**Kick-off: driverless solar seeder**

Vegetable growers and trial farms on soft ground lose sowing days because a tractor packs wet beds and drivers are scarce. We will build them a solar-charged, unmanned seeder on two rubber tracks, with four seed rows at the rear that lift for turning. Each machine is made to order for one customer, about five a year.

Sowing:
- single seeds of 3 to 5 mm, 100 to 250 mm apart and 25 to 40 mm deep; seed size changed in the field with hand tools
- one row spacing between 200 and 280 mm
- each row follows the ground 75 mm up and down, and lifts 200 mm clear
- soil drag 75 N a row; a stone can push 280 N sideways on one opener

Driving:
- 2.5 km/h on slopes up to 5°, for five hours a charge at 450 W average
- at most 200 kg, and 12 kPa mean ground pressure
- 150 mm clear under the body between the tracks
- fits a box trailer 2.5 m long, 1.05 m wide and 1.1 m high inside

The lift must also take other implements, up to 30 kg in all, centred 500 mm behind the body.

It carries our stock 100 W solar module, 1050 x 540 x 30 mm, and a survey antenna, 152 mm across with a 5/8-11 thread, which needs open sky. It works in rain, dust and mud, with electrics to IP54. Emergency stops follow ISO 13850 and are reachable from the rear and from one side.

The selling price should stay near €24,000. We are a sheet-metal and machine shop: there is no money for moulds or casting patterns, and two fitters build each machine.

---

**Ground pressure sets the tracks**

I size the machine at its 200 kg limit. At 12 kPa that weight, 1,962 N, needs 0.164 m² of track. A bought belt 110 mm wide then needs 743 mm on the ground each side. I give it 790 mm, which makes 11.3 kPa.

The track centres are 720 mm apart, so the tracks are 830 mm wide overall. Four rows at a third of that gauge stand 240 mm apart, and the outer openers follow the middles of the tracks. Any other spacing would put them off centre in the rolled strip.

The sprocket could sit high, with a separate roller under it. I let it stand on the ground instead, as the rear road wheel, which saves a roller and its mounting on each side. Its 215 mm root radius lifts the axle to 245 mm, and the chain guards, the lowest things between the tracks but for bolt ends close beside the belts, clear the soil by 175 mm. Ahead of it, two rollers share a rocker that swings 15° each way, and a front roller sits with the idler on a sliding tube. An M16 screw moves that tube through 40 mm to tension the belt.

**Pull, and turning on the spot**

Sowing uphill takes 300 N for four rows, about 196 N of rolling drag (a tenth of the weight) and 171 N for the 5° slope: 667 N. Each side gets a 24 V, 350 W gearmotor. At 3000 rpm, through 50:1 and a 2:1 chain, with four fifths left, it gives 89 Nm at 30 rpm. I rate it at 80 Nm. On the belt's 221 mm pitch radius two of them pull 720 N, at 2.5 km/h.

Turning with the rows lifted must scrub the tracks round. With friction of 0.5 that takes 0.5 × 1,962 × 0.79 / 4 = 194 Nm, or 269 N a side. Rolling drag adds 98 N, which makes 81 Nm at each sprocket: just over the rating, but well inside the 150 Nm peak for a short turn.

A gearmotor directly on the sprocket would lose the chain, but its own bearings would carry road load and belt tension. I use a 25 mm half shaft of 42CrMo4 in two housed bearings 150 mm apart, so the gearmotor sees only chain pull. A hatch in the guard gives access to the chain and the motor's bolts.

**Keeping the nose down**

A lifted seeder tips the machine about the sprocket axis. The two batteries, 11 kg each, therefore go 482 mm ahead of it, where they hold the nose down with 104 Nm. They store 2 × 12.8 V × 100 Ah = 2,560 Wh, or 5.7 hours at 450 W before the module adds anything.

One actuator on the centre line lifts the whole seeder. Two would have to be kept in step. It is rated at 3000 N, and its shortest lever about the hitch is 126 mm, which gives 378 Nm. A 30 kg implement centred 500 mm behind the hitch's axis, slightly more than asked, needs 147 Nm. The actuator hangs from a rear post of 50 x 2 tube. At its 4000 N peak, at most 221 mm from the post's foot, it bends the post with 885 Nm, about 156 MPa against 235. The cross tube's wall under it is weaker and bears 1,070 Nm.

**Four rows that each find their own depth**

A parallelogram would keep each opener level, but it takes two links and four pivots on each of four rows. The price decides for a single swinging frame with one pivot, and the opener tilts by up to 14° over the 75 mm that it must follow the ground each way. The frame swings 28°: from its working height the ground wheel can fall 79 mm and rise 80 mm. A spring inside the lower bar holds the row down.

The ground wheel runs close beside the opener, so both feel the same soil. Its axle stands only 10 mm behind the point where the nose cuts. With 60 mm between them, a row that rose 75 mm would tilt and cut about 9 mm deeper than it was set, and one that fell as far about 14 mm shallower: no setting would stay between 25 and 40 mm. The opener's sole lies 34 mm below the wheel's rim. Slots let it go 11 mm deeper or 15 mm shallower, so it sows from 19 to 45 mm.

Driving the meters from the ground wheels would need change gears for seed spacing, and a skidding wheel leaves gaps. Each meter gets its own small gearmotor instead. With 24 cells, 100 mm spacing at 2.5 km/h takes 17 rpm and 250 mm takes 7. For another seed size the fitter takes off the cover, slides the chute down and changes the roller.

**What five machines a year allow**

The chassis is welded from sawn S235 tube, mostly with 1.5 mm walls. Aluminium would be lighter, but the mass limit doesn't ask for it and the price argues against it. Bolts would crush such thin walls, so sleeves are welded in wherever one passes through. Plates are laser-cut, and guards and boxes are folded. Rollers and idlers are turned from aluminium bar and anodised, since castings need patterns. Soil-working frames and brackets are stainless. The coverers are wear steel. The seed chute steps sideways from meter to furrow, which suits printing in nylon powder and would otherwise need a mould.

Tracks, gearmotors, actuator, bearings, chains, batteries and, apart from the control board, the electronics are bought.

**Roof, wiring and stops**

The module lies in an aluminium cradle that tilts 25° to either side by hand. The antenna stands on a cranked pole beside it, clear of the roof's swing and above the edge next to it.

Motors, lift, module and seeder plug into keyed sockets in the control box. The meters share one cable from row to row, bowed between rows so that one can rise alone. Two latching stop buttons, one on the box's rear wall and one on the pole's right side, are in series with the radio's stop relay. Opening any of them drops the contactor and closes the spring-applied brakes, and only a separate reset button arms the machine again.

**Building it**

The chassis is welded and painted first. Drives, track frames and belts follow, then batteries, control box, hitch, rows and roof. The rows are hooked to slack springs, pinned, and then tensioned by a nut at the rear, so nobody fights a loaded spring.

**Check against the brief**

- Seed size and singling: to be tested. Seed spacing: 7 to 17 rpm of the meter motor's 42; scatter in the furrow is to be tested. Field change: hand tools suffice.
- Depth: met, 19 to 45 mm at working height; a row that has risen 75 mm cuts within 1 mm of its setting, and one that has fallen as far about 4 mm shallower. Settings from 30 to 40 mm therefore stay between 25 and 40. One of 25 mm falls to 21: missed, and the buyer must be asked whether that will do; if not, the rows need parallelograms. The fallen sole's heel also lies 12 mm below its nose; its effect on depth has to be worked out. Row spacing: met, 240 mm.
- Ground following: met, 79 mm down and 80 mm up. Lift: met, about 240 mm at the lowest point.
- Speed and slope: not shown. 667 N needed of 720 N rated, but the rolling drag is assumed; to be tested on soft beds. Above 249 N of it, the gearmotors must be stronger.
- Five hours: met at 450 W; the real draw is to be tested. Level sowing at 496 N already takes 430 W at the motors' shafts, so losses and electronics carry it past 450 W. Work out the average first: above 512 W the batteries must grow.
- Solar charging: 2,250 Wh take the module over 22 hours of full sun, so daily work needs a charger at the socket; the buyer has yet to agree.
- Mass: my budget is 150 kg, to be weighed. Pressure: met, 11.3 kPa even at 200 kg.
- Clearance: met, 175 mm.
- Trailer: met, at most 2.26 m long with the seeder swung out, 0.91 m wide and 0.99 m high.
- Stone load: I estimate 120 MPa in the row's aluminium plate, half its yield; to be tested. The top bar, bored 20 mm at its pivot, takes 86 Nm and is still to be calculated.
- 30 kg implement: the lift carries it. I estimate that the machine tips back at 11° with it, and at 19° with the seeder and full cups; to be tested.
- Module and antenna: met, with the antenna's rim at 962 mm and the roof's highest corner at 955.
- Stop buttons: met from the right side. Missed from directly behind: the box's button lies nearly a metre ahead of the coverers' ends and is reached from beside the rows. A third latching button must join the series, on an arm from the rear post that ends above the coverers; lifted rows and roof must clear it. Its weight has to be worked out too: the 11° at which a 30 kg implement tips the machine, less the controller's margin of 5°, leaves 1° over the 5° slope.
- IP54 and the rest of ISO 13850: to be tested and assessed.
- Price: not costed, nor are the two fitters' hours; both are due before release. Single-pivot rows, the steel tube chassis and the absence of moulds serve it.

The weak spot is the short wheelbase behind the centre of mass. Both drives at their 150 Nm peak can lift the nose, so the controller ramps starts and stops at 0.5 m/s² and halts 5° short of tipping. An emergency stop in reverse can still rock the machine back on to its rows. The 30 kg includes the seeder: nobody may load 30 kg on top of it. Ballast would press on the soil, so a fixed skid behind each track must catch the machine before anything lifted touches down, even with that forbidden load. Its reach, strength and weight have to be worked out, and it will drag on steep banks.

**No release while it can fall on its tail**

The model that follows has neither the skids nor the rear button yet. Both hold up its release.

design.py (build123d, millimetres) builds the pieces and their assembly, and ends with product, the parts list, where each made piece names the folder of its shop programs. Part 1 of 4:

FILE: design.py
"""Solar tracked unmanned seeder: two rubber tracks, a tilting solar roof, and four seed rows on an electric lift.

x runs to the rear from the sprocket axis, y to the machine's right, z up from the tips of the track lugs.
Side plates are drawn in their own x-y plane and stood up; tubes and turned pieces lie along their own z.
"""

from collections import defaultdict
from math import acos, atan2, cos, degrees, dist, hypot, pi, radians, sin, tan

from build123d import *


# ---------------------------------------------------------------- sizes

# Tracks
TRACK_Y, TRACK_W, TRACK_T, TRACK_LINKS, LUG_H = 360, 110, 12.5, 49, 18
HORN_H, HORN_IN, HORN_OUT = 18, 11, 19
WINDOW = (28, 2 * HORN_IN)  # the track's windows for the sprocket teeth
ROOT_R, TIP_R, TEETH, TOOTH_ROOT_R = 215, 229, 24, 5.5
SPROCKET_T, SPROCKET_WEB, DISH_R, DISH_FILLET, TOOTH_EDGE = 20, 8, 195, 2, 1.5  # rim and teeth fill the windows; the inner side is dished
SPOKES, SPOKE_W, SPOKE_IN, SPOKE_OUT, SPOKE_ANGLE = 6, 36, 103, 180, -17
HUB_PCD, HUB_CAP_D = 160, 110
HUB_PILOT, HUB_CAP_T, HUB_FLANGE_T = 50, 3, 6
AXLE_Z = ROOT_R + TRACK_T + LUG_H
ROLLER_R, IDLER_R, ROLLER_HALF, ROLLER_DISH = 62, 69, 37, 12
GROOVE_HALF, GROOVE_R = 20.5, 30  # the rollers straddle the guide horns
ROLLER_Z = ROLLER_R + TRACK_T + LUG_H
IDLER_X, IDLER_Z, FRONT_ROLLER_X = -910, 260, -790
ROCKER_X, ROCKER_Z, ROCKER_HALF, ROCKER_SWING = -452, 137, 137.5, 15
TRACK_WHEELS = [(0, AXLE_Z, ROOT_R), (IDLER_X, IDLER_Z, IDLER_R), (FRONT_ROLLER_X, ROLLER_Z, ROLLER_R)]
FORK_HALF, CHEEK_T, PLATE_T, ROCKER_TUBE_D = 41, 5, 6, 35
ROCKER_PIN_HALF = FORK_HALF + CHEEK_T + 2.3  # a bush's flange and its end play
BEARING_BORE, BEARING_D, BEARING_W = 20, 47, 14  # 6204
BEARING_FACE = ROLLER_HALF - ROLLER_DISH
BEARING_FLOAT, ROCKER_BORE = 0.1, 25

# Square tubes: side, wall, length, and the mitres at start and end. Walls
BEAM = (55, 4.5, 241)
SLIDE = (45, 2, 396)
BEAM_X, SLIDE_X, SLIDE_BOLT_X, SLIDE_TRAVEL = -627, -832, -581, (-10, 30)
BASE_Z, BASE_HALF, BASE_END_X, BEAM_END_T = 196, 58, -332, 15
BEAM_Z = BASE_Z + PLATE_T + BEAM[0] / 2
SLIDE_FOOT_Z = BEAM_Z - SLIDE[0] / 2
BRACKET_X, BRACKET_HOLE, BRACKET_HOLE_D = (-846, -728), (19, 26), 10
CHEEK_STRAP, CHEEK_STRAP_Z = (78, 20, 3), 180
FORK_H = 56

# Chassis
HALF_WIDTH, FRONT_X, STEP_X, REAR_X = 280, -722, -338, 294
TRACK_CROSS = (40, 1.5, 660)
TRACK_CROSS_X, TRACK_BOLT_Y = (-540, -375), (215, 298)
LOWER_RAIL = (40, 1.5, STEP_X + 40 - FRONT_X)
STEP_POST = (40, 1.5, 40)
UPPER_RAIL = (50, 1.5, REAR_X - STEP_X)
REAR_CROSS = (50, 2.5, 2 * (HALF_WIDTH - UPPER_RAIL[0]))  # its wall bears 1070 N m at the mast's foot
BATTERY_BEARER = (40, 1.5, 2 * (HALF_WIDTH - LOWER_RAIL[0]))
AXLE_BEARER = (40, 1.5, 2 * HALF_WIDTH)
BATTERY_BEARER_X, BOX_BEARER_X, BOX_BOLT_Y = (-635, -330), (-270, 150), 170
CRUSH_D, CRUSH_WALL = 16, 2.5  # sleeves that carry the bolts' pull through the tubes; their welds are dressed flush
CROSS_TOP = BASE_Z + PLATE_T + TRACK_CROSS[0]
LOWER_TOP = CROSS_TOP + LOWER_RAIL[0]
DECK_Z = LOWER_TOP + STEP_POST[2] + UPPER_RAIL[0]
LOWER_Y, UPPER_Y, UPPER_Z = HALF_WIDTH - LOWER_RAIL[0] / 2, HALF_WIDTH - UPPER_RAIL[0] / 2, DECK_Z - UPPER_RAIL[0] / 2

# Track drives
BLOCK_HEIGHT, BLOCK_BOLTS, BLOCK_FOOT, BLOCK_SCREW_Z, SHAFT_D = 36.5, 105, 15, 16.3, 25  # UCP205
BLOCK_Y = (110, 260)
DRIVE_CHAIN = dict(pitch=12.7, roller=8.5, inner=7.8, outer=16, plate=11.8, tooth=7, links=52)  # ISO 606 08B
DRIVE_TEETH, MOTOR_X, CHAIN_Y = (28, 14), -194.8, 312  # the centres suit a chain of whole links
MOTOR_PCD, MOTOR_PILOT, MOTOR_SHAFT_D, MOTOR_SLOT = 100, 60, 20, 8
MOTOR_OUTLET_R, MOTOR_OUTLET_Y, MOTOR_OUTLET_Z = 55, 175, 20
MOTOR_BOLTS = [(MOTOR_PCD / 2 * x, MOTOR_PCD / 2 * z) for x, z in ((1, 0), (0, 1), (-1, 0), (0, -1))]  # each lies clear of the chain, so that a socket reaches it
SHAFT_IN_Y, COLLAR_Y, HUB_END_Y = 85, (CHAIN_Y + DRIVE_CHAIN["tooth"] / 2, 332), TRACK_Y + SPROCKET_T / 2
KEY_W, KEY_H, KEY_SINK = 8, 7, 4  # DIN 6885
HUB_KEY, WHEEL_KEY = (351, 32), (300.5, 28)  # y of the middle, length
GUARD, GUARD_X, GUARD_NOSE = (360, 140, 40.5, 1.5), -108, 32  # its front corners are cut off, clear of the rocker's roller at full swing
GUARD_GAP = GUARD[2] - 1  # 7 beside the chain, for the connecting link's clip
GUARD_SCREWS = ((-114, 0), (-274, 0))  # on the line of centres: between the strands, and ahead of the pinion
GUARD_WINDOW, HATCH, HATCH_SCREWS = 120, (138, 130), [(52 * s, 56 * t) for s in (-1, 1) for t in (-1, 1)]  # about the motor's axis

# Roof
ROOF_X, ROOF_Z, ROOF_PITCH, ROOF_TILT = -270, 737, 6, 25
MODULE, CELL, CELL_PITCH, CELL_COUNT, CELL_CLIP = (1050, 540, 30), (78, 157), (81, 160), (12, 3), 9
RIBBON, RIBBONS = (2, 0.2), 4
ANGLE_SIDE, ANGLE_WALL, ANGLE_GAUGE, CRADLE_RISE = 30, 3, 17, 22
MODULE_PLAY, PACKER = 2.5, (6.4, 14, 3)  # room all round the module, taken up at its bolts by rubber washers
CRADLE_L, CRADLE_W = (size + 2 * (ANGLE_WALL + MODULE_PLAY) for size in MODULE[:2])
MODULE_BOLT_X, MODULE_BOLT_Z = (-263, 0, 263), ANGLE_GAUGE
FRONT_PIVOT, TILT_DROP, CLAMP_R, GLIDE_T = -420, 115, 60, 2
LUG_NECK, LUG_FOOT, LUG_W, LUG_R = 26, 42, 50, 6
KNEE_Z, RAFTER_SLOPE, STOP_POST_X, BUFFER_T = 565, 15, -525, 6
JUNCTION_X = 400
MAST_X = REAR_X - REAR_CROSS[0] / 2
MAST_TOP = ROOF_Z + (MAST_X - ROOF_X) * tan(radians(ROOF_PITCH)) - (TILT_DROP + CHEEK_T) / cos(radians(ROOF_PITCH))
MAST = (50, 2, MAST_TOP - DECK_Z, 0, ROOF_PITCH)
MAST_DRAIN_D, MAST_DRAIN_Z = 5, 8  # in the far wall, just above the foot's weld
FRONT_POST = (30, 1.5, KNEE_Z - LOWER_TOP, 0, -(90 - RAFTER_SLOPE) / 2)
RAFTER = (30, 1.5, LOWER_Y / cos(radians(RAFTER_SLOPE)), (90 - RAFTER_SLOPE) / 2, -RAFTER_SLOPE)
ROOF_AXIS = Pos(ROOF_X, 0, ROOF_Z) * Rot(0, -ROOF_PITCH, 0)
ROOF = ROOF_AXIS * Rot(ROOF_TILT, 0, 0)
EAVE = (ROOF * Pos(0, -CRADLE_W / 2, CRADLE_RISE)).position
STOP_POST = (40, 1.5, round(EAVE.Z + (STOP_POST_X - 20 - EAVE.X) * tan(radians(ROOF_PITCH)) - BUFFER_T - LOWER_TOP, 1))
ANTENNA_X, ANTENNA_FOOT_Y, ANTENNA_D, ANTENNA_H = -99, 262, 152, 62
POLE_D, POLE_WALL, POLE_RUNS, POLE_BEND, POLE_R = 25, 2, (113, 70, 303), 25, 75  # the crank clears the roof's swing
POLE_FOOT = (56, 34)
STATION, STATION_Z, STATION_OUTLET, STOP_PLATE, STATION_SCREWS = (64, 55), 790, 14, (64, 92, 3), ((22, 39), (-22, -39))  # a second stop button, on the pole behind the roof
STUD_D, STUD_PITCH, STUD_COLLAR, STUD_L = 15.875, 2.309, 8, 18  # 5/8-11 UNC

# Batteries and control box
BATTERY, BATTERY_X, BATTERY_Y, POLE_AT = (330, 172, 235), -482, 92, (115, 58)
FUSE_REACH, FUSE_H = 26, 30  # the fuse on the plus pole
TRAY = (342, 368, 18, 1.5)  # length, width, height, sheet
BATTERY_TOP = LOWER_TOP + TRAY[3] + BATTERY[2]
BOX, BOX_X = (491, 476, 199, 1.5), -47.5
LID_PLAY = 1.5  # all round; the heads of the rivet nuts fill it under the screws
LID = (*[size + 2 * (LID_PLAY + BOX[3]) for size in BOX[:2]], 80, BOX[3])
RIM_W, RIM_T, GASKET_W, GASKET_T, GASKET_SQUEEZE, LID_SCREW_Y, LID_SCREW_Z = 11, 3, 7, 6, 2, 205, 548
SEAL_T, SEAL_SQUEEZE, BEAD = 1.5, 0.3, 9  # the fittings' rubber washers and the corners' sealant
LID_TOP = DECK_Z + BOX[2] + RIM_T + GASKET_T - GASKET_SQUEEZE + LID[3]
BOX_REAR = BOX_X + BOX[0] / 2
VENT_AT, VENT_D = (130, 438), 50  # left wall: x, z
SHEET_R = 2

# Inside the control box
POST_L, POST_STUD_L, PANEL_T, PANEL_X, PANEL_W = 18, 13, 4, (-280, 168), 380
PANEL_NOTCH_X = (-196, 136)
O_RING, O_RING_SEAT = (10, 2), 1.5
PANEL_Z = DECK_Z + BOX[3] + POST_L
PANEL_TOP = PANEL_Z + PANEL_T
CONNECTOR, POWER_CONNECTOR = (16, 48), (22, 56)  # thread, and length outside with the plug in
CONNECTOR_BACK, FLOOR_Y, POWER_X, SIGNAL_X = 14, 210, -100, MOTOR_X + MOTOR_OUTLET_R
FRONT_GLANDS = {"plus": (210, 425), "minus": (210, 470)}  # y, z
REAR_CONNECTORS = {"Actuator": (-110, 415), "Solar": (-60, 415), "Seeder": (60, 415)}
STOP_AT, ISOLATOR_AT, SOCKET_AT = (190, 472), (-185, 440), (125, 430)  # rear wall: y, z
STOP_GLAND, AERIAL_GLAND, MODEM_ANTENNA_AT, RADIO_ANTENNA_AT, RESET_AT = (-175, 440), (-30, 420), (35, 470), (110, 460), (75, 425)  # right wall: x, z
RESET_BACK = 24
UNITS = {  # middle, foot (length, width), height, terminals from the middle
    "Fuse holder": ((-130, -140), (90, 32), 26, {"in": (-20, 0), "out": (8, 0), "charge": (22, 0)}),
    "Contactor": ((0, -140), (84, 48), 56, {"in": (16, -8), "out": (-16, -8), "coil": (-8, 14), "mirror": (8, 14)}),
    "Branch fuses": ((-100, -86), (70, 30), 22, {"logic in": (14, -8), "logic out": (14, 8), "lift in": (-14, -8), "lift out": (-14, 8), "meters out": (0, 8), "precharge": (0, -8)}),
    "Bus bar": ((-130, 140), (110, 24), 20, {"battery": (-33, 0), "driver": (-11, 0), "charger": (11, 0), "board": (33, 0)}),
    "Motor driver": ((-125, 0), (130, 100), 34, {"left": (-40, -36), "plus": (-40, -12), "minus": (-40, 12), "right": (-40, 36), "signal": (42, 30)}),
    "Actuator bridge": ((90, -100), (76, 45), 22, {"plus": (-18, -14), "minus": (-18, 0), "signal": (-18, 14), "motor": (18, 0)}),
    "Charge controller": ((40, -30), (150, 64), 32, {"plus": (-52, -16), "minus": (-52, 16), "solar": (52, -16)}),
    "Computer": ((-120, 88), (110, 64), 30, {"plus": (-32, -20), "minus": (-32, 20), "bus": (0, -20), "antenna": (0, 20), "board": (32, -20), "position": (32, 20)}),
    "RTK receiver": ((-15, 160), (96, 50), 24, {"antenna": (-26, 0), "data": (26, 0)}),
    "Radio receiver": ((85, 160), (76, 45), 22, {"data": (-18, 0), "antenna": (18, 0)}),
}
UNIT_FOOT, TERMINAL_H = 3, 6
BOARD, BOARD_AT, BOARD_HOLES, STANDOFF_L = (140, 100, 1.6), (30, 72), (130, 90), 10
PLUGS = {  # reference: middle on the board
    "J1": (-48, -40), "J2": (50, -40), "J3": (46, 38), "J4": (-26, -40), "J5": (3, -40),
    "J6": (-44, 38), "J7": (-20, 38), "J8": (29, -40), "J9": (24, 38), "J10": (0, 38), "J11": (58, 20),
}

# Hitch
HITCH_X, HITCH_Z, HITCH_SHAFT_L = REAR_X + PLATE_T + BLOCK_HEIGHT, UPPER_Z, 564
HITCH_SHAFT_WALL = 3
HITCH_SEAT_D, HITCH_SEAT_L = 24.98, 45  # 25 h8 at both ends, for the UCP205 bearings
ARM_Y, LIFT_GAP = 215, 22
HITCH_ARM_T, ARM_RIM, KNEE_RIM, KNEE_R = 6, 8, 16, 25  # the plate round a toolbar is wider over and behind the knee, whose inside corners are rounded
TOP_EYE, ROD_EYE, EYE_HOLE = (390, 674), (504, 313), 10.3
STROKE = (-57, 43)
TOP_EYE_W, ACTUATOR_TUBE_END, ACTUATOR_MOTOR_Y = 20, 238, 50
ACTUATOR_L = dist(TOP_EYE, ROD_EYE)
TOOLBAR = (30, 2, 830)
CLIP_GROOVE, SMALL_CLIP_GROOVE = 1.1, 0.9  # for DIN 6799 clips of sizes 8 and 6
ROD_GRIP, EYE_GRIP, PIN_PLAY = LIFT_GAP + 2 * CHEEK_T, MAST[0] + 2 * CHEEK_T, 0.5

# Seed rows: u to the rear along the ladder frame and v up, from the row's pivot
ROW_X, ROW_Z, ROW_LEAN, ROWS, ROW_FLOAT = 585, 295, 3, 4, 28
ROW_PITCH = 2 * TRACK_Y / (ROWS - 1)  # the outer rows follow the tracks' middles, with opener and ground wheel on the same rolled strip
BAR, BAR_WALL, LADDER_L, LADDER_H, NOSE_U, HEEL_U, RUNG_U, FRONT_LEAN = 25, 1.5, 247, 115, -16, 1, 127, 5
TOP_BAR = (BAR, BAR_WALL, LADDER_L - NOSE_U)
LOWER_BAR = (BAR, BAR_WALL, LADDER_L - HEEL_U)
RUNG = (BAR, BAR_WALL, LADDER_H - BAR)
FRONT_RUNG = (BAR, BAR_WALL, RUNG[2] / cos(radians(FRONT_LEAN)), FRONT_LEAN, FRONT_LEAN)
FRONT_RUNG_FOOT = (HEEL_U + BAR / 2 + 1, BAR / 2 - LADDER_H)
BOSS_D, BOSS_BORE, BOSS_L, BUSH_FLANGE = 20, 16, 64, 2  # the row's pivot
WEB_U, HEEL_WEB_U, ROW_BRACKET_T, ROW_BRACKET_R, ROW_BRACKET_H = -23, -10, 4, 5, 58
U_BOLT_D, U_BOLT_L, U_BOLT_V, U_BOLT_Y = 6, 44, 18.2, 22  # square U-bolts for 30 mm tube
ROW_BRACKET_IN, HEEL_BRACKET_IN = BOSS_L + 2 * BUSH_FLANGE + 0.6, 50
STOP_PIN_D, STOP_PIN_RISE, STOP_GRIP = 8, 15, HEEL_BRACKET_IN + 2 * ROW_BRACKET_T
SPRING_WIRE, SPRING_D, SPRING_COILS, SPRING_HOOK, SPRING_FREE, SPRING_L = 3, 18, 51, 12.5, 181, 208  # inside the lower bar
SPRING_U, SPRING_V = 28, -113.3  # its front hook: the lower bar swings evenly past it, so the spring stays clear of the bore
SPRING_TAB, SPRING_SEAT_T, EYE_BOLT_L, HOOK_HOLE = (12, 3), 3, 45, 5
TOOLBAR_AT = [(web - ROW_BRACKET_T - TOOLBAR[0] / 2, v) for web, v in ((WEB_U, 0), (HEEL_WEB_U, -LADDER_H))]
DRUM, DRUM_R, DRUM_HALF, COVER_T, DRUM_TURN, COVER_HOLE = (341, -83), 55, 28, 1.5, -11, 8
DRUM_BORE, DRUM_BACK, DRUM_FLAT = 87, 8, 52
COVER_SCREW_R, COVER_SCREW_ANGLES, BACK_SCREW_R, BACK_SCREW_ANGLES, PORT_SCREW_Z = 49.25, (30, 150, 270), 32, (0, 180, 270), 20.5
INLET_D, OUTLET_D, BRUSH_D, BRUSH_L, BRUSH_X, RAMP_D, RAMP_DEPTH, RAMP_ANGLE = 32, 22, 8, 16, -18.5, 50, 1.5, 120
POCKET_W, POCKET_DEPTH, POCKET_ANGLE = 22, 8, 60  # leads the seed down the roller's rising side
SEED_D = 4  # this roller singles seed of 3.5 to 4.5 mm; those for 3 and 5 mm seed differ only in this size
SEED_ROLLER_R, SEED_CELLS, SEED_CELL, SEED_GROOVE, ROLLER_SCREW_R = 43, 24, (1.3 * SEED_D, 0.75 * SEED_D), (2.15, 6), 8
METER_MOTOR_D, METER_MOTOR_L, METER_PILOT, METER_PCD, METER_SHAFT = 42, 90, 25, 35, (8, 25)  # behind the drum
METER_SOCKETS, METER_SOCKET_R, HUB_SCREW_Z = (62, 80), 36, -19
CHUTE_TOP, CHUTE_BORE, CHUTE_SPIGOT, CHUTE_DROPS, CHUTE_LEAN = 44.2, 16, 13, (28, 34), 19
EJECTOR_T, EJECTOR_TAIL, EJECTOR_TAIL_L = 1.2, (5.5, 9.3), 12
CUP_R, CUP_H, CUP_FOOT_R, CUP_DOME_H, CUP_T, CUP_HOLE = 57, 115, 25, 62, 1.5, INLET_D
DRAIN_D, DRAIN_RISE, DRAIN_TURN = 20, 14, 30  # on the cup's far side
ROW_PLATE_T, ROW_PLATE_V = 8, (-102, -22)
REAR_RUNG_U, RUNG_BOSS_D, RUNG_BOSS_V, RUNG_BOSS_THREAD, INSERT_D = LADDER_L - BAR / 2, 16, (-35, -89), 18, 10
WHEEL, WHEEL_R, WHEEL_W, WHEEL_Y = (325, -188), 55, 26, 40  # sets the sowing depth, close beside the opener; its axle is 10 behind the nose's foot, so that a tilted row keeps its depth
WHEEL_BEARING, WHEEL_WEB, STUB_D, STUB_HEAD = (10, 26, 8), 18, 12, 15  # 6000 bearings
SHOE_T, SHOE_HALF, SHOE_NOSE, SHOE_RAKE, SHOE_WEDGE, SHOE_V = 3, 17, (281, -205), 25, 20, (-277, -154)
SHOE_DEEPER, SHOE_SHALLOWER = 11, 15  # how far the opener slides in its slots
SHOE_BOLT_U, SHOE_BOLT_V, SHOE_NOTCH_U, SHOE_NOTCH_V = 405, (-158, -188), (319, 360), -186
SHOE_SPACER_D = 26  # wide, so that a side load is spread over both wings
COVERER_T, COVERER_BEND_U, COVERER_STALK, COVERER_END, COVERER_R, COVERER_LIFT = 3, 426, 13, (100, -246), 27, 25  # end: along the blade, and v
COVERER_CRANK, COVERER_OUT, COVERER_IN, COVERER_BEND_R, COVERER_PLAY = 70, 50, 32, 8, 0.3
NECK_D, ARBOR_D, ARBOR_L = 13, 18, 22  # the coverer's bushes
COIL_WIRE, COIL_R, COIL_PITCH, COIL_TURNS, COIL_LEGS, COIL_PRELOAD = 3, 11.5, 3.2, 5, (36, 27), 40  # the coverer's spring
GUARD_ROD_D, GUARD_ROD_U, GUARD_ROD_RUNS, GUARD_ROD_BEND, GUARD_ROD_R = 5, 200, (14, 84), 48, 20

# Cable ties
TIE, TIED_CABLE = (4.8, 1.2), 5

X, Y, Z = Vector(1, 0, 0), Vector(0, 1, 0), Vector(0, 0, 1)
CUT = Mode.SUBTRACT
UP = (Align.CENTER, Align.CENTER, Align.MIN)
DOWN = (Align.CENTER, Align.CENTER, Align.MAX)

# ---------------------------------------------------------------- drawing aids


def polar(radius, angle, centre=(0, 0)):
    return centre[0] + radius * cos(radians(angle)), centre[1] + radius * sin(radians(angle))


def axis(at, along, x=None):
    """The place at a point whose z points along a direction."""
    return Location(Plane(at, x_dir=x, z_dir=along))


def outline(*corners):
    """A polygon; a third number rounds that corner."""
    with BuildSketch() as shape:
        Polygon(*[c[:2] for c in corners], align=None)
        for x, y, *radius in corners:
            if radius:
                fillet(shape.vertices().sort_by_distance((x, y, 0))[0], radius[0])
    return shape.sketch


def both_ways(distances):
    return [s * distance for s in (-1, 1) for distance in distances]


def beside(tube):
    """From a tube's middle to that of a cable tied to it."""
    return (tube + TIED_CABLE) / 2 + 0.3


def mirrored(*corners):
    """The corners of an outline's right half, from the bottom up, and those of its left half."""
    return [*corners, *[(-x, *rest) for x, *rest in reversed(corners)]]


def chamfered(profile):
    """The points (r, z) of a turned profile; a third number is the chamfer at that corner."""
    points = []
    for k, (r, z, *size) in enumerate(profile):
        for near in (profile[k - 1], profile[(k + 1) % len(profile)])[:1 + len(size)]:
            share = size[0] / dist((r, z), near[:2]) if size else 0
            points.append((r + (near[0] - r) * share, z + (near[1] - z) * share))
    return points


def turned(profile):
    with BuildPart() as piece:
        with BuildSketch(Plane.XZ):
            Polygon(*chamfered(profile), align=None)
        revolve(axis=Axis.Z)
    return piece.part


def sleeve(bore, outside, length, edge=0.4):
    return [(bore / 2, 0, edge), (outside / 2, 0, edge), (outside / 2, length, edge), (bore / 2, length, edge)]


def ring(bore, outside, height):
    return turned([(bore / 2, 0), (outside / 2, 0), (outside / 2, height), (bore / 2, height)])


def sawn(section, length, start=0, end=0):
    """A length of a section along z, with its ends mitred about y."""
    with BuildPart() as piece:
        extrude(section.moved(Pos(0, 0, -length)), 3 * length)
        split(bisect_by=Plane((0, 0, 0), z_dir=(-sin(radians(start)), 0, cos(radians(start)))))
        split(bisect_by=Plane((0, 0, length), z_dir=(sin(radians(end)), 0, -cos(radians(end)))))
    return piece.part


def square_tube(side, wall, length, start=0, end=0, holes=(), hole_d=CRUSH_D):
    """Holes go through both walls along x; each is (y, z)."""
    with BuildSketch() as section:
        RectangleRounded(side, side, 2 * wall)
        RectangleRounded(side - 2 * wall, side - 2 * wall, wall, mode=CUT)
    with BuildPart() as tube:
        add(sawn(section.sketch, length, start, end))
        for y, z in holes:
            with Locations(axis((0, y, z), X)):
                Hole(hole_d / 2)
    return tube.part


def angle_bar(length, mitre=0):
    return sawn(outline((0, 0), (ANGLE_SIDE, 0), (ANGLE_SIDE, ANGLE_WALL), (ANGLE_WALL, ANGLE_WALL), (ANGLE_WALL, ANGLE_SIDE), (0, ANGLE_SIDE)), length, mitre, -mitre)


def bend(edge, width, sheet, radius, angle):
    """A bend in sheet, and the plane of the flat after it. edge: on the sheet's underside, x out of the flat; a positive angle folds up."""
    line = Axis(edge.from_local_coords((0, 0, sheet + radius if angle > 0 else -radius)), edge.y_dir * (-1 if angle > 0 else 1))
    corners = [edge.from_local_coords((0, y * width / 2, z * sheet)) for y, z in ((-1, 0), (1, 0), (1, 1), (-1, 1))]
    origin = line.position + (edge.origin - line.position).rotate(Axis((0, 0, 0), line.direction), abs(angle))
    x_dir, z_dir = (v.rotate(Axis((0, 0, 0), line.direction), abs(angle)) for v in (edge.x_dir, edge.z_dir))
    return Solid.revolve(Face(Wire.make_polygon(corners)), abs(angle), line), Plane(origin, x_dir, z_dir)


def folded(corners, height, sheet):
    """An open box folded from one sheet on an anticlockwise outline; its walls meet corner to corner."""
    inset, points = sheet + SHEET_R, [Vector(corner) for corner in corners]
    runs = [b - a for a, b in zip(points, points[1:] + points[:1])]
    mitres = [tan(radians(runs[k - 1].get_angle(run)) / 2) for k, run in enumerate(runs)]
    with BuildPart() as box:
        with BuildSketch():
            add(outline(*corners))
            offset(amount=-inset, kind=Kind.INTERSECTION)
        extrude(amount=sheet)
        for start, run, first, last in zip(points, runs, mitres, mitres[1:] + mitres[:1]):
            way = run.normalized().cross(Z)
            corner, wall = bend(Plane(start + run / 2 - way * inset, way, Z), run.length - 2 * inset, sheet, SHEET_R, 90)
            add(corner)
            with BuildSketch(wall):
                with Locations((0, sheet * (first - last) / 2)):
                    Rectangle(height - inset, run.length - sheet * (first + last) - 0.4, align=(Align.MIN, Align.CENTER))
            extrude(amount=sheet)
    return box.part


def tray(length, width, height, sheet):
    return folded(mirrored((length / 2, -width / 2), (length / 2, width / 2)), height, sheet)


def wraps(wheels):
    """For wheels (x, y, radius) in anticlockwise order: each, with the angles at which a belt meets and leaves it."""
    leaving = [degrees(atan2(b[1] - a[1], b[0] - a[0]) - acos((a[2] - b[2]) / dist(a[:2], b[:2]))) for a, b in zip(wheels, wheels[1:] + wheels[:1])]
    return [(wheel, leaving[k - 1], leaving[k - 1] + (leaving[k] - leaving[k - 1]) % 360) for k, wheel in enumerate(wheels)]


def hull(wheels, grow=0):
    """The face inside a belt round the wheels."""
    arcs = [[polar(wheel[2] + grow, t, wheel) for t in (a, (a + b) / 2, b)] for wheel, a, b in wraps(wheels)]
    runs = [Edge.make_line(arc[2], following[0]) for arc, following in zip(arcs, arcs[1:] + arcs[:1])]
    return Face(Wire([edge for arc, run in zip(arcs, runs) for edge in (Edge.make_three_point_arc(*arc), run)]))


def stations(wheels, grow, count, phase):
    """Even places along such a belt, x outward, starting at an angle on the first wheel."""
    arcs = wraps(wheels)
    legs = [(radians(b - a) * (w[2] + grow), dist(polar(w[2] + grow, b, w), polar(n[2] + grow, c, n))) for (w, a, b), (n, c, _) in zip(arcs, arcs[1:] + arcs[:1])]
    length, places = sum(map(sum, legs)), []
    for k in range(count):
        s = (radians((phase - arcs[0][1]) % 360) * (wheels[0][2] + grow) + k * length / count) % length
        for (wheel, meets, _), (arc, run) in zip(arcs, legs):
            if s <= arc + run:
                angle = meets + degrees(min(s, arc) / (wheel[2] + grow))
                places.append(Location(polar(max(s - arc, 0), angle + 90, polar(wheel[2] + grow, angle, wheel)), angle))
                break
            s -= arc + run
    return places


def bent_path(runs, bends, radius):
    """The centre line of a tube or rod that starts along z and bends toward x (or away, at a negative angle)."""
    edges, at, heading = [], Vector(), Z
    for run, angle in zip(runs, (*bends, 0)):
        edges.append(Edge.make_line(at, at + heading * run))
        at += heading * run
        if angle:
            end = at + heading.rotate(Axis.Y, angle / 2) * 2 * radius * sin(radians(abs(angle) / 2))
            edges.append(Edge.make_tangent_arc(at, heading, end))
            at, heading = end, heading.rotate(Axis.Y, angle)
    return Wire(edges)


def pitch_radius(chain, teeth):
    return chain["pitch"] / 2 / sin(pi / teeth)


def on_ladder(u, v, origin=(0, 0)):
    """Where a point of a row's frame lies in the side view, from an origin."""
    x, z = polar(v, ROW_LEAN + 90, polar(u, ROW_LEAN, (ROW_X, ROW_Z)))
    return x - origin[0], z - origin[1]


DRIVE_WHEELS = [(0, 0, pitch_radius(DRIVE_CHAIN, DRIVE_TEETH[0])), (MOTOR_X, 0, pitch_radius(DRIVE_CHAIN, DRIVE_TEETH[1]))]
STOP_PIN_AT = polar(STOP_PIN_RISE, 90 + FRONT_LEAN, FRONT_RUNG_FOOT)
METER_MOTOR_SCREWS = [polar(METER_PCD / 2, 45 + 90 * k) for k in range(4)]
RAMP_AT, POCKET_AT = (polar((DRUM_BORE - RAMP_D) / 2 + depth, angle) for depth, angle in ((RAMP_DEPTH, RAMP_ANGLE), (POCKET_DEPTH, POCKET_ANGLE)))
METER_Y = SHOE_HALF - DRUM_HALF  # meter and opener lie on one face of the row plate
SHOE_BOLT_GAP = SHOE_BOLT_V[0] - SHOE_BOLT_V[1]
SHOE_BITE = polar(60, SHOE_RAKE - 90, SHOE_NOSE)  # on the nose, at half the sowing depth
COIL_ANGLE = 360 * COIL_TURNS - degrees(acos((COIL_R + (ARBOR_D + COIL_WIRE) / 2) / SHOE_BOLT_GAP))  # its second leg lies on the lower bush
POLE_PATH = bent_path(POLE_RUNS, (POLE_BEND, -POLE_BEND), POLE_R)

# ---------------------------------------------------------------- turned profiles: (r, z) or (r, z, chamfer)


def wheel_profile(radius):
    """A spool, dished on both sides, with an N7 seat for a sealed 6204 bearing in each."""
    seat, shoulder = BEARING_D / 2 - 0.012, BEARING_FACE - BEARING_W
    half = [(GROOVE_R, GROOVE_HALF), (radius, GROOVE_HALF), (radius, ROLLER_HALF, 1), (radius - 4, ROLLER_HALF), (radius - 6, BEARING_FACE),
            (seat, BEARING_FACE, 0.8), (seat, shoulder), (20.5, shoulder)]
    return half + [(r, -z, *rest) for r, z, *rest in reversed(half)]


def pin_profile(d, grip, groove):
    """A pin of bright bar, with a groove, 1 deep, for a clip at each end."""
    radius, start = d / 2, grip / 2 + PIN_PLAY
    half = [(radius, start), (d / 2 - 1, start), (d / 2 - 1, start + groove), (radius, start + groove), (radius, start + 0.45 * d, 0.08 * d), (0, start + 0.45 * d)]
    return [(r, -z, *rest) for r, z, *rest in reversed(half)] + half


ROLLER, IDLER = wheel_profile(ROLLER_R), wheel_profile(IDLER_R)
AXLE_BUSH = [(6.25, 0, 0.4), (9.993, 0, 0.8), (9.993, BEARING_FACE + BEARING_FLOAT), (13, BEARING_FACE + BEARING_FLOAT), (13, BEARING_FACE + 1.5), (24.5, BEARING_FACE + 1.5),
             (24.5, BEARING_FACE + 3.5, 0.5), (10.5, BEARING_FACE + 3.5), (10.5, FORK_HALF, 0.5), (6.25, FORK_HALF, 0.4)]  # axle (g6: the inner ring slides on), spacer and dirt shield
ROCKER_TUBE = sleeve(ROCKER_BORE, ROCKER_TUBE_D - 0.4, 2 * (FORK_HALF + CHEEK_T), 0.6)
ROCKER_BUSH = [(10, -22, 0.4), (12.52, -22, 0.8), (12.52, 0), (17, 0), (17, 2, 0.3), (10, 2, 0.6)]
ROCKER_PIN = sleeve(12.5, 19.9, 2 * ROCKER_PIN_HALF, 0.6)  # 0.06 of play is left when the bushes are pressed in
HALF_SHAFT = [(0, SHAFT_IN_Y), (12.495, SHAFT_IN_Y, 1), (12.495, COLLAR_Y[0]), (16, COLLAR_Y[0]), (16, COLLAR_Y[1]), (12.48, COLLAR_Y[1]),
              (12.48, HUB_END_Y - 0.5, 1), (0, HUB_END_Y - 0.5)]
HUB_SEAT_Y = HUB_END_Y - SPROCKET_WEB - HUB_FLANGE_T
HUB_BOSS = [(12.5, COLLAR_Y[1], 0.8), (27, COLLAR_Y[1], 1), (27, HUB_SEAT_Y), (HUB_PILOT / 2, HUB_SEAT_Y), (HUB_PILOT / 2, HUB_END_Y, 1), (12.5, HUB_END_Y, 0.8)]
GUARD_SPACER = sleeve(6.6, 13, GUARD_GAP)
POST_SEAT_R = O_RING[0] / 2 + O_RING[1]
BOX_POST = [(0, O_RING_SEAT), (POST_SEAT_R, O_RING_SEAT), (POST_SEAT_R, 0), (10.5, 0, 0.5), (10.5, POST_L, 0.5), (2.3, POST_L), (2.3, POST_L + 2), (3, POST_L + 2),
            (3, POST_L + POST_STUD_L, 0.7), (0, POST_L + POST_STUD_L)]
HITCH_SHAFT_END = [(SHAFT_D / 2 - HITCH_SHAFT_WALL, 0), (HITCH_SEAT_D / 2, 0, 1), (HITCH_SEAT_D / 2, HITCH_SEAT_L), (SHAFT_D / 2, HITCH_SEAT_L)]
HITCH_SHAFT = HITCH_SHAFT_END + [(r, HITCH_SHAFT_L - z, *rest) for r, z, *rest in reversed(HITCH_SHAFT_END)]
EYE_SPACER = sleeve(10.5, 17, (MAST[0] - TOP_EYE_W) / 2 - 0.4)
ROD_PIN, EYE_PIN, STOP_PIN = pin_profile(10, ROD_GRIP, CLIP_GROOVE), pin_profile(10, EYE_GRIP, CLIP_GROOVE), pin_profile(STOP_PIN_D, STOP_GRIP, SMALL_CLIP_GROOVE)
PLUG_R = POLE_D / 2 - POLE_WALL - 0.2
ANTENNA_STUD = [(0, -15), (PLUG_R, -15, 1), (PLUG_R, 0), (12, 0), (12, STUD_COLLAR), (6.3, STUD_COLLAR), (6.3, STUD_COLLAR + 4), (STUD_D / 2, STUD_COLLAR + 4),
                (STUD_D / 2, STUD_COLLAR + STUD_L, 1.6), (0, STUD_COLLAR + STUD_L)]
ROW_BOSS, ROW_PIN = sleeve(BOSS_BORE, BOSS_D - 0.2, BOSS_L), sleeve(8.4, 11.9, ROW_BRACKET_IN)
ROW_BUSH = [(6.05, -16, 0.3), (BOSS_BORE / 2 + 0.04, -16, 0.6), (BOSS_BORE / 2 + 0.04, 0), (10.5, 0), (10.5, BUSH_FLANGE, 0.4), (6.05, BUSH_FLANGE, 0.4)]
SPRING_SEAT = [(2.75, -2.5, 0.4), (BAR / 2 - BAR_WALL - 0.2, -2.5, 0.6), (BAR / 2 - BAR_WALL - 0.2, 0), (BAR / 2 - 0.1, 0), (BAR / 2 - 0.1, SPRING_SEAT_T, 0.6), (2.75, SPRING_SEAT_T, 0.4)]
DRUM_FLOOR = DRUM_BACK - DRUM_HALF
METER_HOUSING = [(METER_PILOT / 2, -DRUM_HALF, 0.4), (DRUM_R, -DRUM_HALF, 0.6), (DRUM_R, DRUM_HALF - COVER_T, 0.4), (DRUM_BORE / 2, DRUM_HALF - COVER_T, 0.6),
                 (DRUM_BORE / 2, DRUM_FLOOR), (METER_PILOT / 2, DRUM_FLOOR, 0.4)]
WEB_Z, HUB_Z = (-12, -4), 2.5 - DRUM_HALF  # the seed roller's web and the foot of its hub
METER_HUB = sleeve(METER_SHAFT[0], METER_PILOT - 1, WEB_Z[0] - HUB_Z)  # it passes through the motor's seat
SEED_ROLLER = [(4.05, WEB_Z[0], 0.4), (22.5, WEB_Z[0]), (22.5, DRUM_FLOOR + 0.5), (SEED_ROLLER_R, DRUM_FLOOR + 0.5, 0.6),
               (SEED_ROLLER_R, -SEED_GROOVE[0] / 2), (SEED_ROLLER_R - SEED_GROOVE[1], -SEED_GROOVE[0] / 2), (SEED_ROLLER_R - SEED_GROOVE[1], SEED_GROOVE[0] / 2), (SEED_ROLLER_R, SEED_GROOVE[0] / 2),
               (SEED_ROLLER_R, DRUM_HALF - COVER_T - 0.5, 0.6), (33, DRUM_HALF - COVER_T - 0.5, 0.6), (33, WEB_Z[1]), (4.05, WEB_Z[1])]
WHEEL_SHOULDER, WHEEL_SEAT_R = WHEEL_WEB / 2 - WHEEL_BEARING[2], WHEEL_BEARING[1] / 2 - 0.04
WHEEL_HALF = [(WHEEL_R, WHEEL_W / 2, 2), (WHEEL_R - 6, WHEEL_W / 2), (WHEEL_R - 8, WHEEL_WEB / 2), (WHEEL_SEAT_R, WHEEL_WEB / 2, 0.6), (WHEEL_SEAT_R, WHEEL_SHOULDER), (11, WHEEL_SHOULDER)]
GROUND_WHEEL = WHEEL_HALF + [(r, -z, *rest) for r, z, *rest in reversed(WHEEL_HALF)]
PLATE_BACK, STUB_STEP, CLIP_Y = SHOE_HALF + ROW_PLATE_T, WHEEL_Y - WHEEL_WEB / 2, WHEEL_Y + WHEEL_WEB / 2 + 0.2
WHEEL_STUB = [(0, SHOE_HALF + 0.1), (STUB_HEAD / 2, SHOE_HALF + 0.1), (STUB_HEAD / 2, SHOE_HALF + 0.5), (STUB_D / 2 + 0.02, SHOE_HALF + 0.5 + (STUB_HEAD - STUB_D) / 2),
              (STUB_D / 2 + 0.02, STUB_STEP, 0.3), (4.993, STUB_STEP), (4.993, CLIP_Y), (4, CLIP_Y),
              (4, CLIP_Y + CLIP_GROOVE), (4.993, CLIP_Y + CLIP_GROOVE), (4.993, CLIP_Y + 4, 0.6), (0, CLIP_Y + 4)]
WING_SPACER = sleeve(6.6, SHOE_SPACER_D, 2 * (SHOE_HALF - SHOE_T))
RUNG_BOSS = [(0, -BAR / 2), (RUNG_BOSS_D / 2 - 0.1, -BAR / 2, 0.6), (RUNG_BOSS_D / 2 - 0.1, SHOE_HALF, 0.3), (0, SHOE_HALF)]
NECK_L = COVERER_T + 2 * COVERER_PLAY
BUSH_L = NECK_L + ARBOR_L
COVERER_BUSH = [(3.3, 0, 0.3), (NECK_D / 2, 0, 0.3), (NECK_D / 2, NECK_L), (ARBOR_D / 2, NECK_L), (ARBOR_D / 2, BUSH_L - 2), (12, BUSH_L - 2), (12, BUSH_L, 0.5), (3.3, BUSH_L, 0.3)]

# ---------------------------------------------------------------- chassis


def make_track_cross():
    return square_tube(*TRACK_CROSS, holes=[(0, TRACK_CROSS[2] / 2 + y) for y in both_ways(TRACK_BOLT_Y)])


def make_lower_rail():
    return square_tube(*LOWER_RAIL)


def make_battery_bearer():
    return square_tube(*BATTERY_BEARER, holes=[(0, BATTERY_BEARER[2] / 2)])


def make_step_post():
    return square_tube(*STEP_POST)


def make_axle_bearer():
    return square_tube(*AXLE_BEARER, holes=[(0, HALF_WIDTH + y) for y in both_ways(BLOCK_Y)])


def make_upper_rail():
    return square_tube(*UPPER_RAIL, holes=[(BLOCK_Y[1] - UPPER_Y, s * BLOCK_BOLTS / 2 - STEP_X) for s in (-1, 1)])


def make_box_bearer():
    """An angle under the control box"""
    with BuildPart() as bearer:
        add(angle_bar(REAR_CROSS[2]))
        with Locations(*[axis((0, ANGLE_GAUGE, REAR_CROSS[2] / 2 + y), X) for y in both_ways([BOX_BOLT_Y])]):
            Hole(3.3)
    return bearer.part


def make_crush_sleeve():
    return ring(CRUSH_D - 2 * CRUSH_WALL, CRUSH_D, TRACK_CROSS[0])


def make_rail_sleeve():
    return ring(CRUSH_D - 2 * CRUSH_WALL, CRUSH_D, UPPER_RAIL[0])


def make_rear_cross():
    return square_tube(*REAR_CROSS)


def make_mast():
    """Welded shut at both ends; a hole at its foot vents and drains it."""
    with BuildPart() as mast:
        add(square_tube(*MAST))
        with Locations(axis((0, MAST[0] / 2, MAST_DRAIN_Z), Y)):
            Hole(MAST_DRAIN_D / 2, 2 * MAST[1])
    return mast.part


def make_front_post():
    return square_tube(*FRONT_POST)


def make_rafter():
    return square_tube(*RAFTER)


def make_stop_post():
    return square_tube(*STOP_POST)


def make_motor_plate():
    """Ties the two rails together and carries the gearmotor; its slots set the chain's tension."""
    low, top = CROSS_TOP + 6 - AXLE_Z, DECK_Z - 8 - AXLE_Z
    with BuildPart() as plate:
        with BuildSketch():
            add(outline((STEP_X - 12, low, 4), (STEP_X + 40, low, 10), (MOTOR_X - 30, -66, 30), (-104, -66, 6), (-104, 90, 4), (STEP_X + 40, 90, 6), (STEP_X + 40, top, 4), (STEP_X + 4, top, 4)))
            with Locations((MOTOR_X, 0)):
                SlotCenterToCenter(MOTOR_SLOT, MOTOR_PILOT + 0.4, mode=CUT)
            with Locations(*[(MOTOR_X + x, z) for x, z in MOTOR_BOLTS]):
                SlotCenterToCenter(MOTOR_SLOT, 9, mode=CUT)
            with Locations(*GUARD_SCREWS):
                Circle(3, mode=CUT)
        extrude(amount=PLATE_T)
    return plate.part


def make_bearing_plate():
    with BuildPart() as plate:
        with BuildSketch():
            RectangleRounded(150, UPPER_RAIL[0], 6)
            with GridLocations(BLOCK_BOLTS, 0, 2, 1):
                Circle(5.5, mode=CUT)
        extrude(amount=PLATE_T)
    return plate.part


def make_mast_cap():
    with BuildPart() as cap:
        with BuildSketch():
            RectangleRounded(MAST[0] - 2, MAST[0] - 2, 5)
        extrude(amount=CHEEK_T)
    return cap.part


def make_actuator_arm():
    with BuildPart() as arm:
        with BuildSketch():
            add(hull([(0, 0, 14), (MAST_X - TOP_EYE[0], -24, 19)]))
            Circle(EYE_HOLE / 2, mode=CUT)
        extrude(amount=CHEEK_T)
    return arm.part


def make_tilt_plate():
    """The roof's rear pivot, with the arc slot for its clamp."""
    with BuildPart() as plate:
        with BuildSketch():
            add(outline(*mirrored((20, -TILT_DROP), (52, -CLAMP_R, 18), (14, 20, 14))))
            Circle(EYE_HOLE / 2, mode=CUT)
            SlotArc(Edge.make_circle(CLAMP_R, start_angle=268 - ROOF_TILT, end_angle=272 + ROOF_TILT), 11, mode=CUT)
        extrude(amount=PLATE_T)
    return plate.part


def lug_bend():
    return bend(Plane((LUG_NECK, 0, 0), X, Z), LUG_W, CHEEK_T, LUG_R, ROOF_PITCH)


def make_pivot_lug():
    """The roof's front pivot, set square to its sloping axis."""
    crank, foot = lug_bend()
    with BuildPart() as lug:
        with BuildSketch():
            add(outline((LUG_NECK, -LUG_W / 2), (LUG_NECK, LUG_W / 2), (-17, LUG_W / 2, 20), (-17, -LUG_W / 2, 20)))
            Circle(EYE_HOLE / 2, mode=CUT)
        extrude(amount=CHEEK_T)
        add(crank)
        with BuildSketch(foot):
            Rectangle(LUG_FOOT, LUG_W, align=(Align.MIN, Align.CENTER))
        extrude(amount=CHEEK_T)
    return lug.part


def make_pole_foot():
    """Spreads the pole's load over the rail's thin wall."""
    with BuildPart() as foot:
        with BuildSketch():
            RectangleRounded(*POLE_FOOT, 5)
        extrude(amount=CHEEK_T)
    return foot.part


def make_antenna_pole():
    with BuildPart() as pole:
        with BuildSketch():
            Circle(POLE_D / 2)
            Circle(POLE_D / 2 - POLE_WALL, mode=CUT)
        sweep(path=POLE_PATH)
    return pole.part


def make_stop_plate():
    with BuildPart() as plate:
        with BuildSketch():
            RectangleRounded(*STOP_PLATE[:2], 6)
            with Locations(*STATION_SCREWS):
                Circle(2, mode=CUT)  # M4
        extrude(amount=STOP_PLATE[2])
    return plate.part


def make_antenna_stud():
    return turned(ANTENNA_STUD)


# ---------------------------------------------------------------- track units


def make_beam():
    return square_tube(*BEAM, holes=[(0, SLIDE_BOLT_X - BEAM_X)], hole_d=11)


def make_beam_base():
    """Lies under the beam; two tongues reach in under the chassis' cross tubes."""
    tongues = [corner for x in reversed(TRACK_CROSS_X) for corner in
               ((x + 22, BASE_HALF, 8), (x + 22, TRACK_Y - TRACK_BOLT_Y[0] + 18, 8), (x - 22, TRACK_Y - TRACK_BOLT_Y[0] + 18, 8), (x - 22, BASE_HALF, 8))]
    with BuildPart() as base:
        with BuildSketch():
            add(outline((BEAM_X + 4, -BASE_HALF, 6), (BASE_END_X, -BASE_HALF, 6), (BASE_END_X, BASE_HALF, 6), *tongues, (BEAM_X + 4, BASE_HALF, 6)))
            with Locations(*[(x, TRACK_Y - y) for x in TRACK_CROSS_X for y in TRACK_BOLT_Y]):
                Circle(5.5, mode=CUT)
            with Locations(((BEAM_X + BASE_END_X) / 2, 0)):
                SlotOverall(BASE_END_X - BEAM_X - 50, 40, mode=CUT)
        extrude(amount=PLATE_T)
    return base.part


def make_beam_end():
    with BuildPart() as end:
        with BuildSketch():
            RectangleRounded(BEAM[0] - 4, BEAM[0] - 4, 6)
            Circle(8, mode=CUT)  # M16
        extrude(amount=BEAM_END_T)
    return end.part


def make_rocker_cheek():
    with BuildPart() as cheek:
        with BuildSketch():
            add(outline(*mirrored((40, -32, 30), (43, BASE_Z - ROCKER_Z))))
            Circle(6.25, mode=CUT)
        extrude(amount=CHEEK_T)
    return cheek.part


def make_cheek_strap():
    """Doubles the rocker's cheek at its root."""
    with BuildPart() as strap:
        with BuildSketch():
            RectangleRounded(*CHEEK_STRAP[:2], 2)
        extrude(amount=CHEEK_STRAP[2])
    return strap.part

def make_slide():
    with BuildPart() as slide:
        add(square_tube(*SLIDE))
        with BuildSketch(Plane.YZ):
            with Locations((0, SLIDE_BOLT_X - SLIDE_X - sum(SLIDE_TRAVEL) / 2)):
                SlotCenterToCenter(SLIDE_TRAVEL[1] - SLIDE_TRAVEL[0] - 1, 11, rotation=90)  # the cross bolt ends the travel
        extrude(amount=SLIDE[0], both=True, mode=CUT)
    return slide.part


def make_slide_cap():
    with BuildPart() as cap:
        with BuildSketch():
            RectangleRounded(SLIDE[0] - 3, SLIDE[0] - 3, 3)
            with Locations((0, -14)):
                Circle(3, mode=CUT)  # vent
        extrude(amount=PLATE_T)
    return cap.part


def make_fork_back():
    with BuildPart() as back:
        with BuildSketch():
            Rectangle(2 * FORK_HALF, FORK_H)
        extrude(amount=PLATE_T)
    return back.part


def make_fork_arm():
    back, low = SLIDE_X - IDLER_X, SLIDE_FOOT_Z - IDLER_Z
    with BuildPart() as arm:
        with BuildSketch():
            add(outline((back, low), (back, low + FORK_H), (-16, 32, 20), (-32, -14, 20), (30, low, 20)))
            Circle(6.25, mode=CUT)
        extrude(amount=CHEEK_T)
    return arm.part


def make_bracket_top():
    with BuildPart() as top:
        with BuildSketch():
            RectangleRounded(BRACKET_X[1] - BRACKET_X[0], 2 * (FORK_HALF + CHEEK_T), 2)
        extrude(amount=PLATE_T)
    return top.part


def make_bracket_cheek():
    front, rear, top = BRACKET_X[0] - FRONT_ROLLER_X, BRACKET_X[1] - FRONT_ROLLER_X, SLIDE_FOOT_Z - PLATE_T - ROLLER_Z
    with BuildPart() as cheek:
        with BuildSketch():
            add(outline((-15, -38, 12), (40, -35, 8), (rear - 6, 20, 30), (rear, top), (front, top), (front, top - 8, 3), (front - 38, top - 8, 3), (front - 40, 48, 3),
                        (front - 5, 48, 3), (front - 7, -10, 10)))
            Circle(6.25, mode=CUT)
            with Locations(BRACKET_HOLE):
                Circle(BRACKET_HOLE_D / 2, mode=CUT)
        extrude(amount=CHEEK_T)
    return cheek.part


def make_rocker_plate():
    """Its shoulders, behind the cheek, meet the beam's base at each end of the swing."""
    drop, wide = ROLLER_Z - ROCKER_Z, 36
    shoulder = (BASE_Z - ROCKER_Z - wide * sin(radians(ROCKER_SWING))) / cos(radians(ROCKER_SWING))
    with BuildPart() as plate:
        with BuildSketch():
            add(outline(*mirrored((30, drop, 80), (ROCKER_HALF + 19, drop - 31, 24), (ROCKER_HALF + 33, drop + 17, 24), (88, drop + 34, 90), (wide, 21, 4), (wide, shoulder))))
            Circle(ROCKER_TUBE_D / 2, mode=CUT)
            with Locations((-ROCKER_HALF, drop), (ROCKER_HALF, drop)):
                Circle(6.25, mode=CUT)
        extrude(amount=CHEEK_T)
    return plate.part


def make_rocker_tube():
    """Grease enters between the bushes and drives the dirt out past them."""
    with BuildPart() as tube:
        add(turned(ROCKER_TUBE))
        with Locations(axis((ROCKER_TUBE_D / 2, 0, FORK_HALF + CHEEK_T), X)):
            Hole(3, 8)  # M6
    return tube.part


def make_rocker_bush():
    return turned(ROCKER_BUSH)


def make_rocker_pin():
    return turned(ROCKER_PIN)


def make_roller():
    return turned(ROLLER)


def make_idler():
    return turned(IDLER)


def make_axle_bush():
    return turned(AXLE_BUSH)


def sprocket_outline():
    with BuildSketch() as teeth:
        Circle(ROOT_R)
        with PolarLocations(ROOT_R, TEETH):
            add(outline((-3, -12), (TIP_R - ROOT_R, -6, 3), (TIP_R - ROOT_R, 6, 3), (-3, 12)))
        fillet(teeth.vertices().filter_by(lambda v: hypot(v.X, v.Y) < ROOT_R + 1), TOOTH_ROOT_R)
    return teeth.sketch


def sprocket_windows():
    with BuildSketch() as windows:
        Circle(SPOKE_OUT)
        Circle(SPOKE_IN, mode=CUT)
        with PolarLocations(SPOKE_OUT / 2 + 20, SPOKES):
            Rectangle(SPOKE_OUT, SPOKE_W, mode=CUT)
        fillet(windows.vertices(), 24)
    return windows.sketch


def make_sprocket():
    """Drive wheel and rear road wheel. 700 N on one land of the belt press with 1.2 MPa; the pull, on three teeth, with 0.5 MPa rated and 0.9 at peak."""
    with BuildPart() as sprocket:
        extrude(sprocket_outline(), SPROCKET_T)
        fillet(sprocket.edges().filter_by(Plane.XY), TOOTH_EDGE)
        extrude(sprocket_windows(), SPROCKET_T, mode=CUT)
        with BuildSketch(Plane.XZ):
            add(outline((0, 0), (DISH_R, 0), (DISH_R, SPROCKET_T - SPROCKET_WEB, DISH_FILLET), (0, SPROCKET_T - SPROCKET_WEB)))
        revolve(axis=Axis.Z, mode=CUT)
        Hole(HUB_PILOT / 2 + 0.2)
        with PolarLocations(HUB_PCD / 2, 4):
            Hole(5.5)
    return sprocket.part


def make_hub_flange():
    """A cross behind the sprocket's web"""
    with BuildPart() as flange:
        with BuildSketch():
            for angle in (0, 90):
                SlotCenterToCenter(HUB_PCD, 36, rotation=angle)
            Circle(45)
            Circle(HUB_PILOT / 2 + 0.2, mode=CUT)
            with PolarLocations(HUB_PCD / 2, 4):
                Circle(5.5, mode=CUT)
        extrude(amount=HUB_FLANGE_T)
    return flange.part


def make_hub_boss():
    with BuildPart() as boss:
        add(turned(HUB_BOSS))
        Box(SHAFT_D / 2 + KEY_H - KEY_SINK + 0.3, KEY_W, 2 * HUB_END_Y, align=(Align.MIN, Align.CENTER, Align.MIN), mode=CUT)
    return boss.part


def make_hub_cap():
    with BuildPart() as cap:
        with BuildSketch():
            Circle(HUB_CAP_D / 2)
            Circle(5.5, mode=CUT)
        extrude(amount=HUB_CAP_T)
    return cap.part


def make_half_shaft():
    with BuildPart() as shaft:
        add(turned(HALF_SHAFT))
        with BuildSketch(Plane.YZ.offset(SHAFT_D / 2 - KEY_SINK)):
            for middle, length in (HUB_KEY, WHEEL_KEY):
                with Locations((0, middle)):
                    SlotOverall(length, KEY_W, rotation=90)
        extrude(amount=KEY_H, mode=CUT)
        with Locations((0, 0, HALF_SHAFT[-1][1])):
            Hole(5, 24)  # M10
    return shaft.part


def guard_corners():
    end, half = GUARD[0] / 2, GUARD[1] / 2
    return [(end, -half), (end, half), (GUARD_NOSE - end, half), (-end, half - GUARD_NOSE), (-end, GUARD_NOSE - half), (GUARD_NOSE - end, -half)]


def make_chain_guard():
    with BuildPart() as guard:
        add(folded(guard_corners(), *GUARD[2:]))
        with Locations((-GUARD_X, 0)):
            Hole(18)
        with Locations(*[(x - GUARD_X, z) for x, z in GUARD_SCREWS]):
            Hole(3.3)
        with Locations(*[(MOTOR_X + x - GUARD_X, z) for x, z in HATCH_SCREWS]):
            Hole(3.2)  # M5 clinch nuts
        with BuildSketch():
            with Locations((MOTOR_X - GUARD_X, 0)):
                SlotCenterToCenter(MOTOR_SLOT, GUARD_WINDOW)
        extrude(amount=GUARD[3], mode=CUT)
    return guard.part


def make_guard_back():
    """Shuts the guard on its inner side, round the chain wheel's hub and the motor's bolts."""
    with BuildPart() as back:
        with BuildSketch():
            with Locations((GUARD_X, 0)):
                add(outline(*[(*corner, 3) for corner in guard_corners()]))
            Circle(DRIVE_WHEEL[3] / 2 + 3, mode=CUT)
            with Locations((MOTOR_X, 0)):
                SlotCenterToCenter(MOTOR_SLOT, GUARD_WINDOW, mode=CUT)
            with Locations(*GUARD_SCREWS):
                Circle(3.3, mode=CUT)
        extrude(amount=GUARD[3])
    return back.part


def make_guard_hatch():
    """It has screws of its own. Behind it the chain is tensioned or opened, and the motor unbolted, with guard, sprocket and track in place."""
    with BuildPart() as hatch:
        with BuildSketch():
            RectangleRounded(*HATCH, 12)
            with Locations(*HATCH_SCREWS):
                Circle(2.75, mode=CUT)
        extrude(amount=GUARD[3])
    return hatch.part


def make_guard_spacer():
    return turned(GUARD_SPACER)


# ---------------------------------------------------------------- roof


def make_cradle_side():
    with BuildPart() as side:
        add(angle_bar(CRADLE_L, 45))
        with Locations(*[axis((0, MODULE_BOLT_Z, CRADLE_L / 2 + x), X) for x in MODULE_BOLT_X]):
            Hole(3.3)
    return side.part


def make_cradle_end():
    return angle_bar(CRADLE_W, 45)


def yoke(tail, holes):
    """Hangs under the cradle and reaches down round the tilt axis."""
    with BuildPart() as piece:
        with BuildSketch():
            add(outline(*mirrored((18, -tail, 14), (36, -14, 20), (CRADLE_W / 2 - 12, CRADLE_RISE - 10, 4), (CRADLE_W / 2 - 12, CRADLE_RISE))))
            with Locations(*holes):
                Circle(EYE_HOLE / 2, mode=CUT)
        extrude(amount=PLATE_T)
    return piece.part


def make_front_yoke():
    return yoke(28, [(0, 0)])


def make_rear_yoke():
    return yoke(CLAMP_R + 18, [(0, 0), (0, -CLAMP_R)])


# ---------------------------------------------------------------- batteries and control box


def make_battery_tray():
    with BuildPart() as pan:
        add(tray(*TRAY))
        with Locations(*[(x - BATTERY_X, 0) for x in BATTERY_BEARER_X]):
            Hole(4.5)
    return pan.part


def make_battery_clamp():
    with BuildPart() as bar:
        with BuildSketch():
            RectangleRounded(BATTERY[0] + 6, 56, 8)
            with Locations(*[(x - BATTERY_X, 0) for x in BATTERY_BEARER_X]):
                Circle(4.5, mode=CUT)
        extrude(amount=PLATE_T)
    return bar.part


def box_bolts():
    return [(x, s * BOX_BOLT_Y) for x in BOX_BEARER_X for s in (-1, 1)]


def make_control_box():
    """Holes: connectors, M16 glands, antennas, vent and reset button, a 22 mm stop button, isolator and socket, M5 rivet nuts."""
    small, large = CONNECTOR[0] + 0.3, POWER_CONNECTOR[0] + 0.3
    ends = [*[(1, at, small) for at in REAR_CONNECTORS.values()], *[(1, at, large) for at in (STOP_AT, ISOLATOR_AT, SOCKET_AT)], *[(-1, at, small) for at in FRONT_GLANDS.values()]]
    with BuildPart() as box:
        add(tray(*BOX))
        for spots, d in (([(POWER_X, y) for y in both_ways([FLOOR_Y])], large), ([(SIGNAL_X, y) for y in both_ways([FLOOR_Y])], small), (box_bolts(), 6.6)):
            with Locations(*[(x - BOX_X, y) for x, y in spots]):
                Hole(d / 2)
        for s, (y, z), d in ends:
            with Locations(axis((s * BOX[0] / 2, y, z - DECK_Z), s * X)):
                Hole(d / 2, 5)
        with Locations(*[axis((x - BOX_X, BOX[1] / 2, z - DECK_Z), Y) for x, z in (STOP_GLAND, AERIAL_GLAND, MODEM_ANTENNA_AT, RADIO_ANTENNA_AT, RESET_AT)],
                       axis((VENT_AT[0] - BOX_X, -BOX[1] / 2, VENT_AT[1] - DECK_Z), -Y)):
            Hole(small / 2, 5)
        with Locations(*[axis((0, s * LID_SCREW_Y, LID_SCREW_Z - DECK_Z), X) for s in (-1, 1)]):
            Hole(3.5)
    return box.part


def make_lid():
    with BuildPart() as lid:
        add(tray(*LID))
        with Locations(*[axis((0, s * LID_SCREW_Y, LID_TOP - LID_SCREW_Z), X) for s in (-1, 1)]):
            Hole(2.75)
    return lid.part


def box_frame(width, sheet):
    """A flat frame along the middle of the box's rim."""
    with BuildPart() as frame:
        with BuildSketch():
            RectangleRounded(BOX[0] - RIM_W + width, BOX[1] - RIM_W + width, 2)
            RectangleRounded(BOX[0] - RIM_W - width, BOX[1] - RIM_W - width, 4, mode=CUT)
        extrude(amount=sheet)
    return frame.part
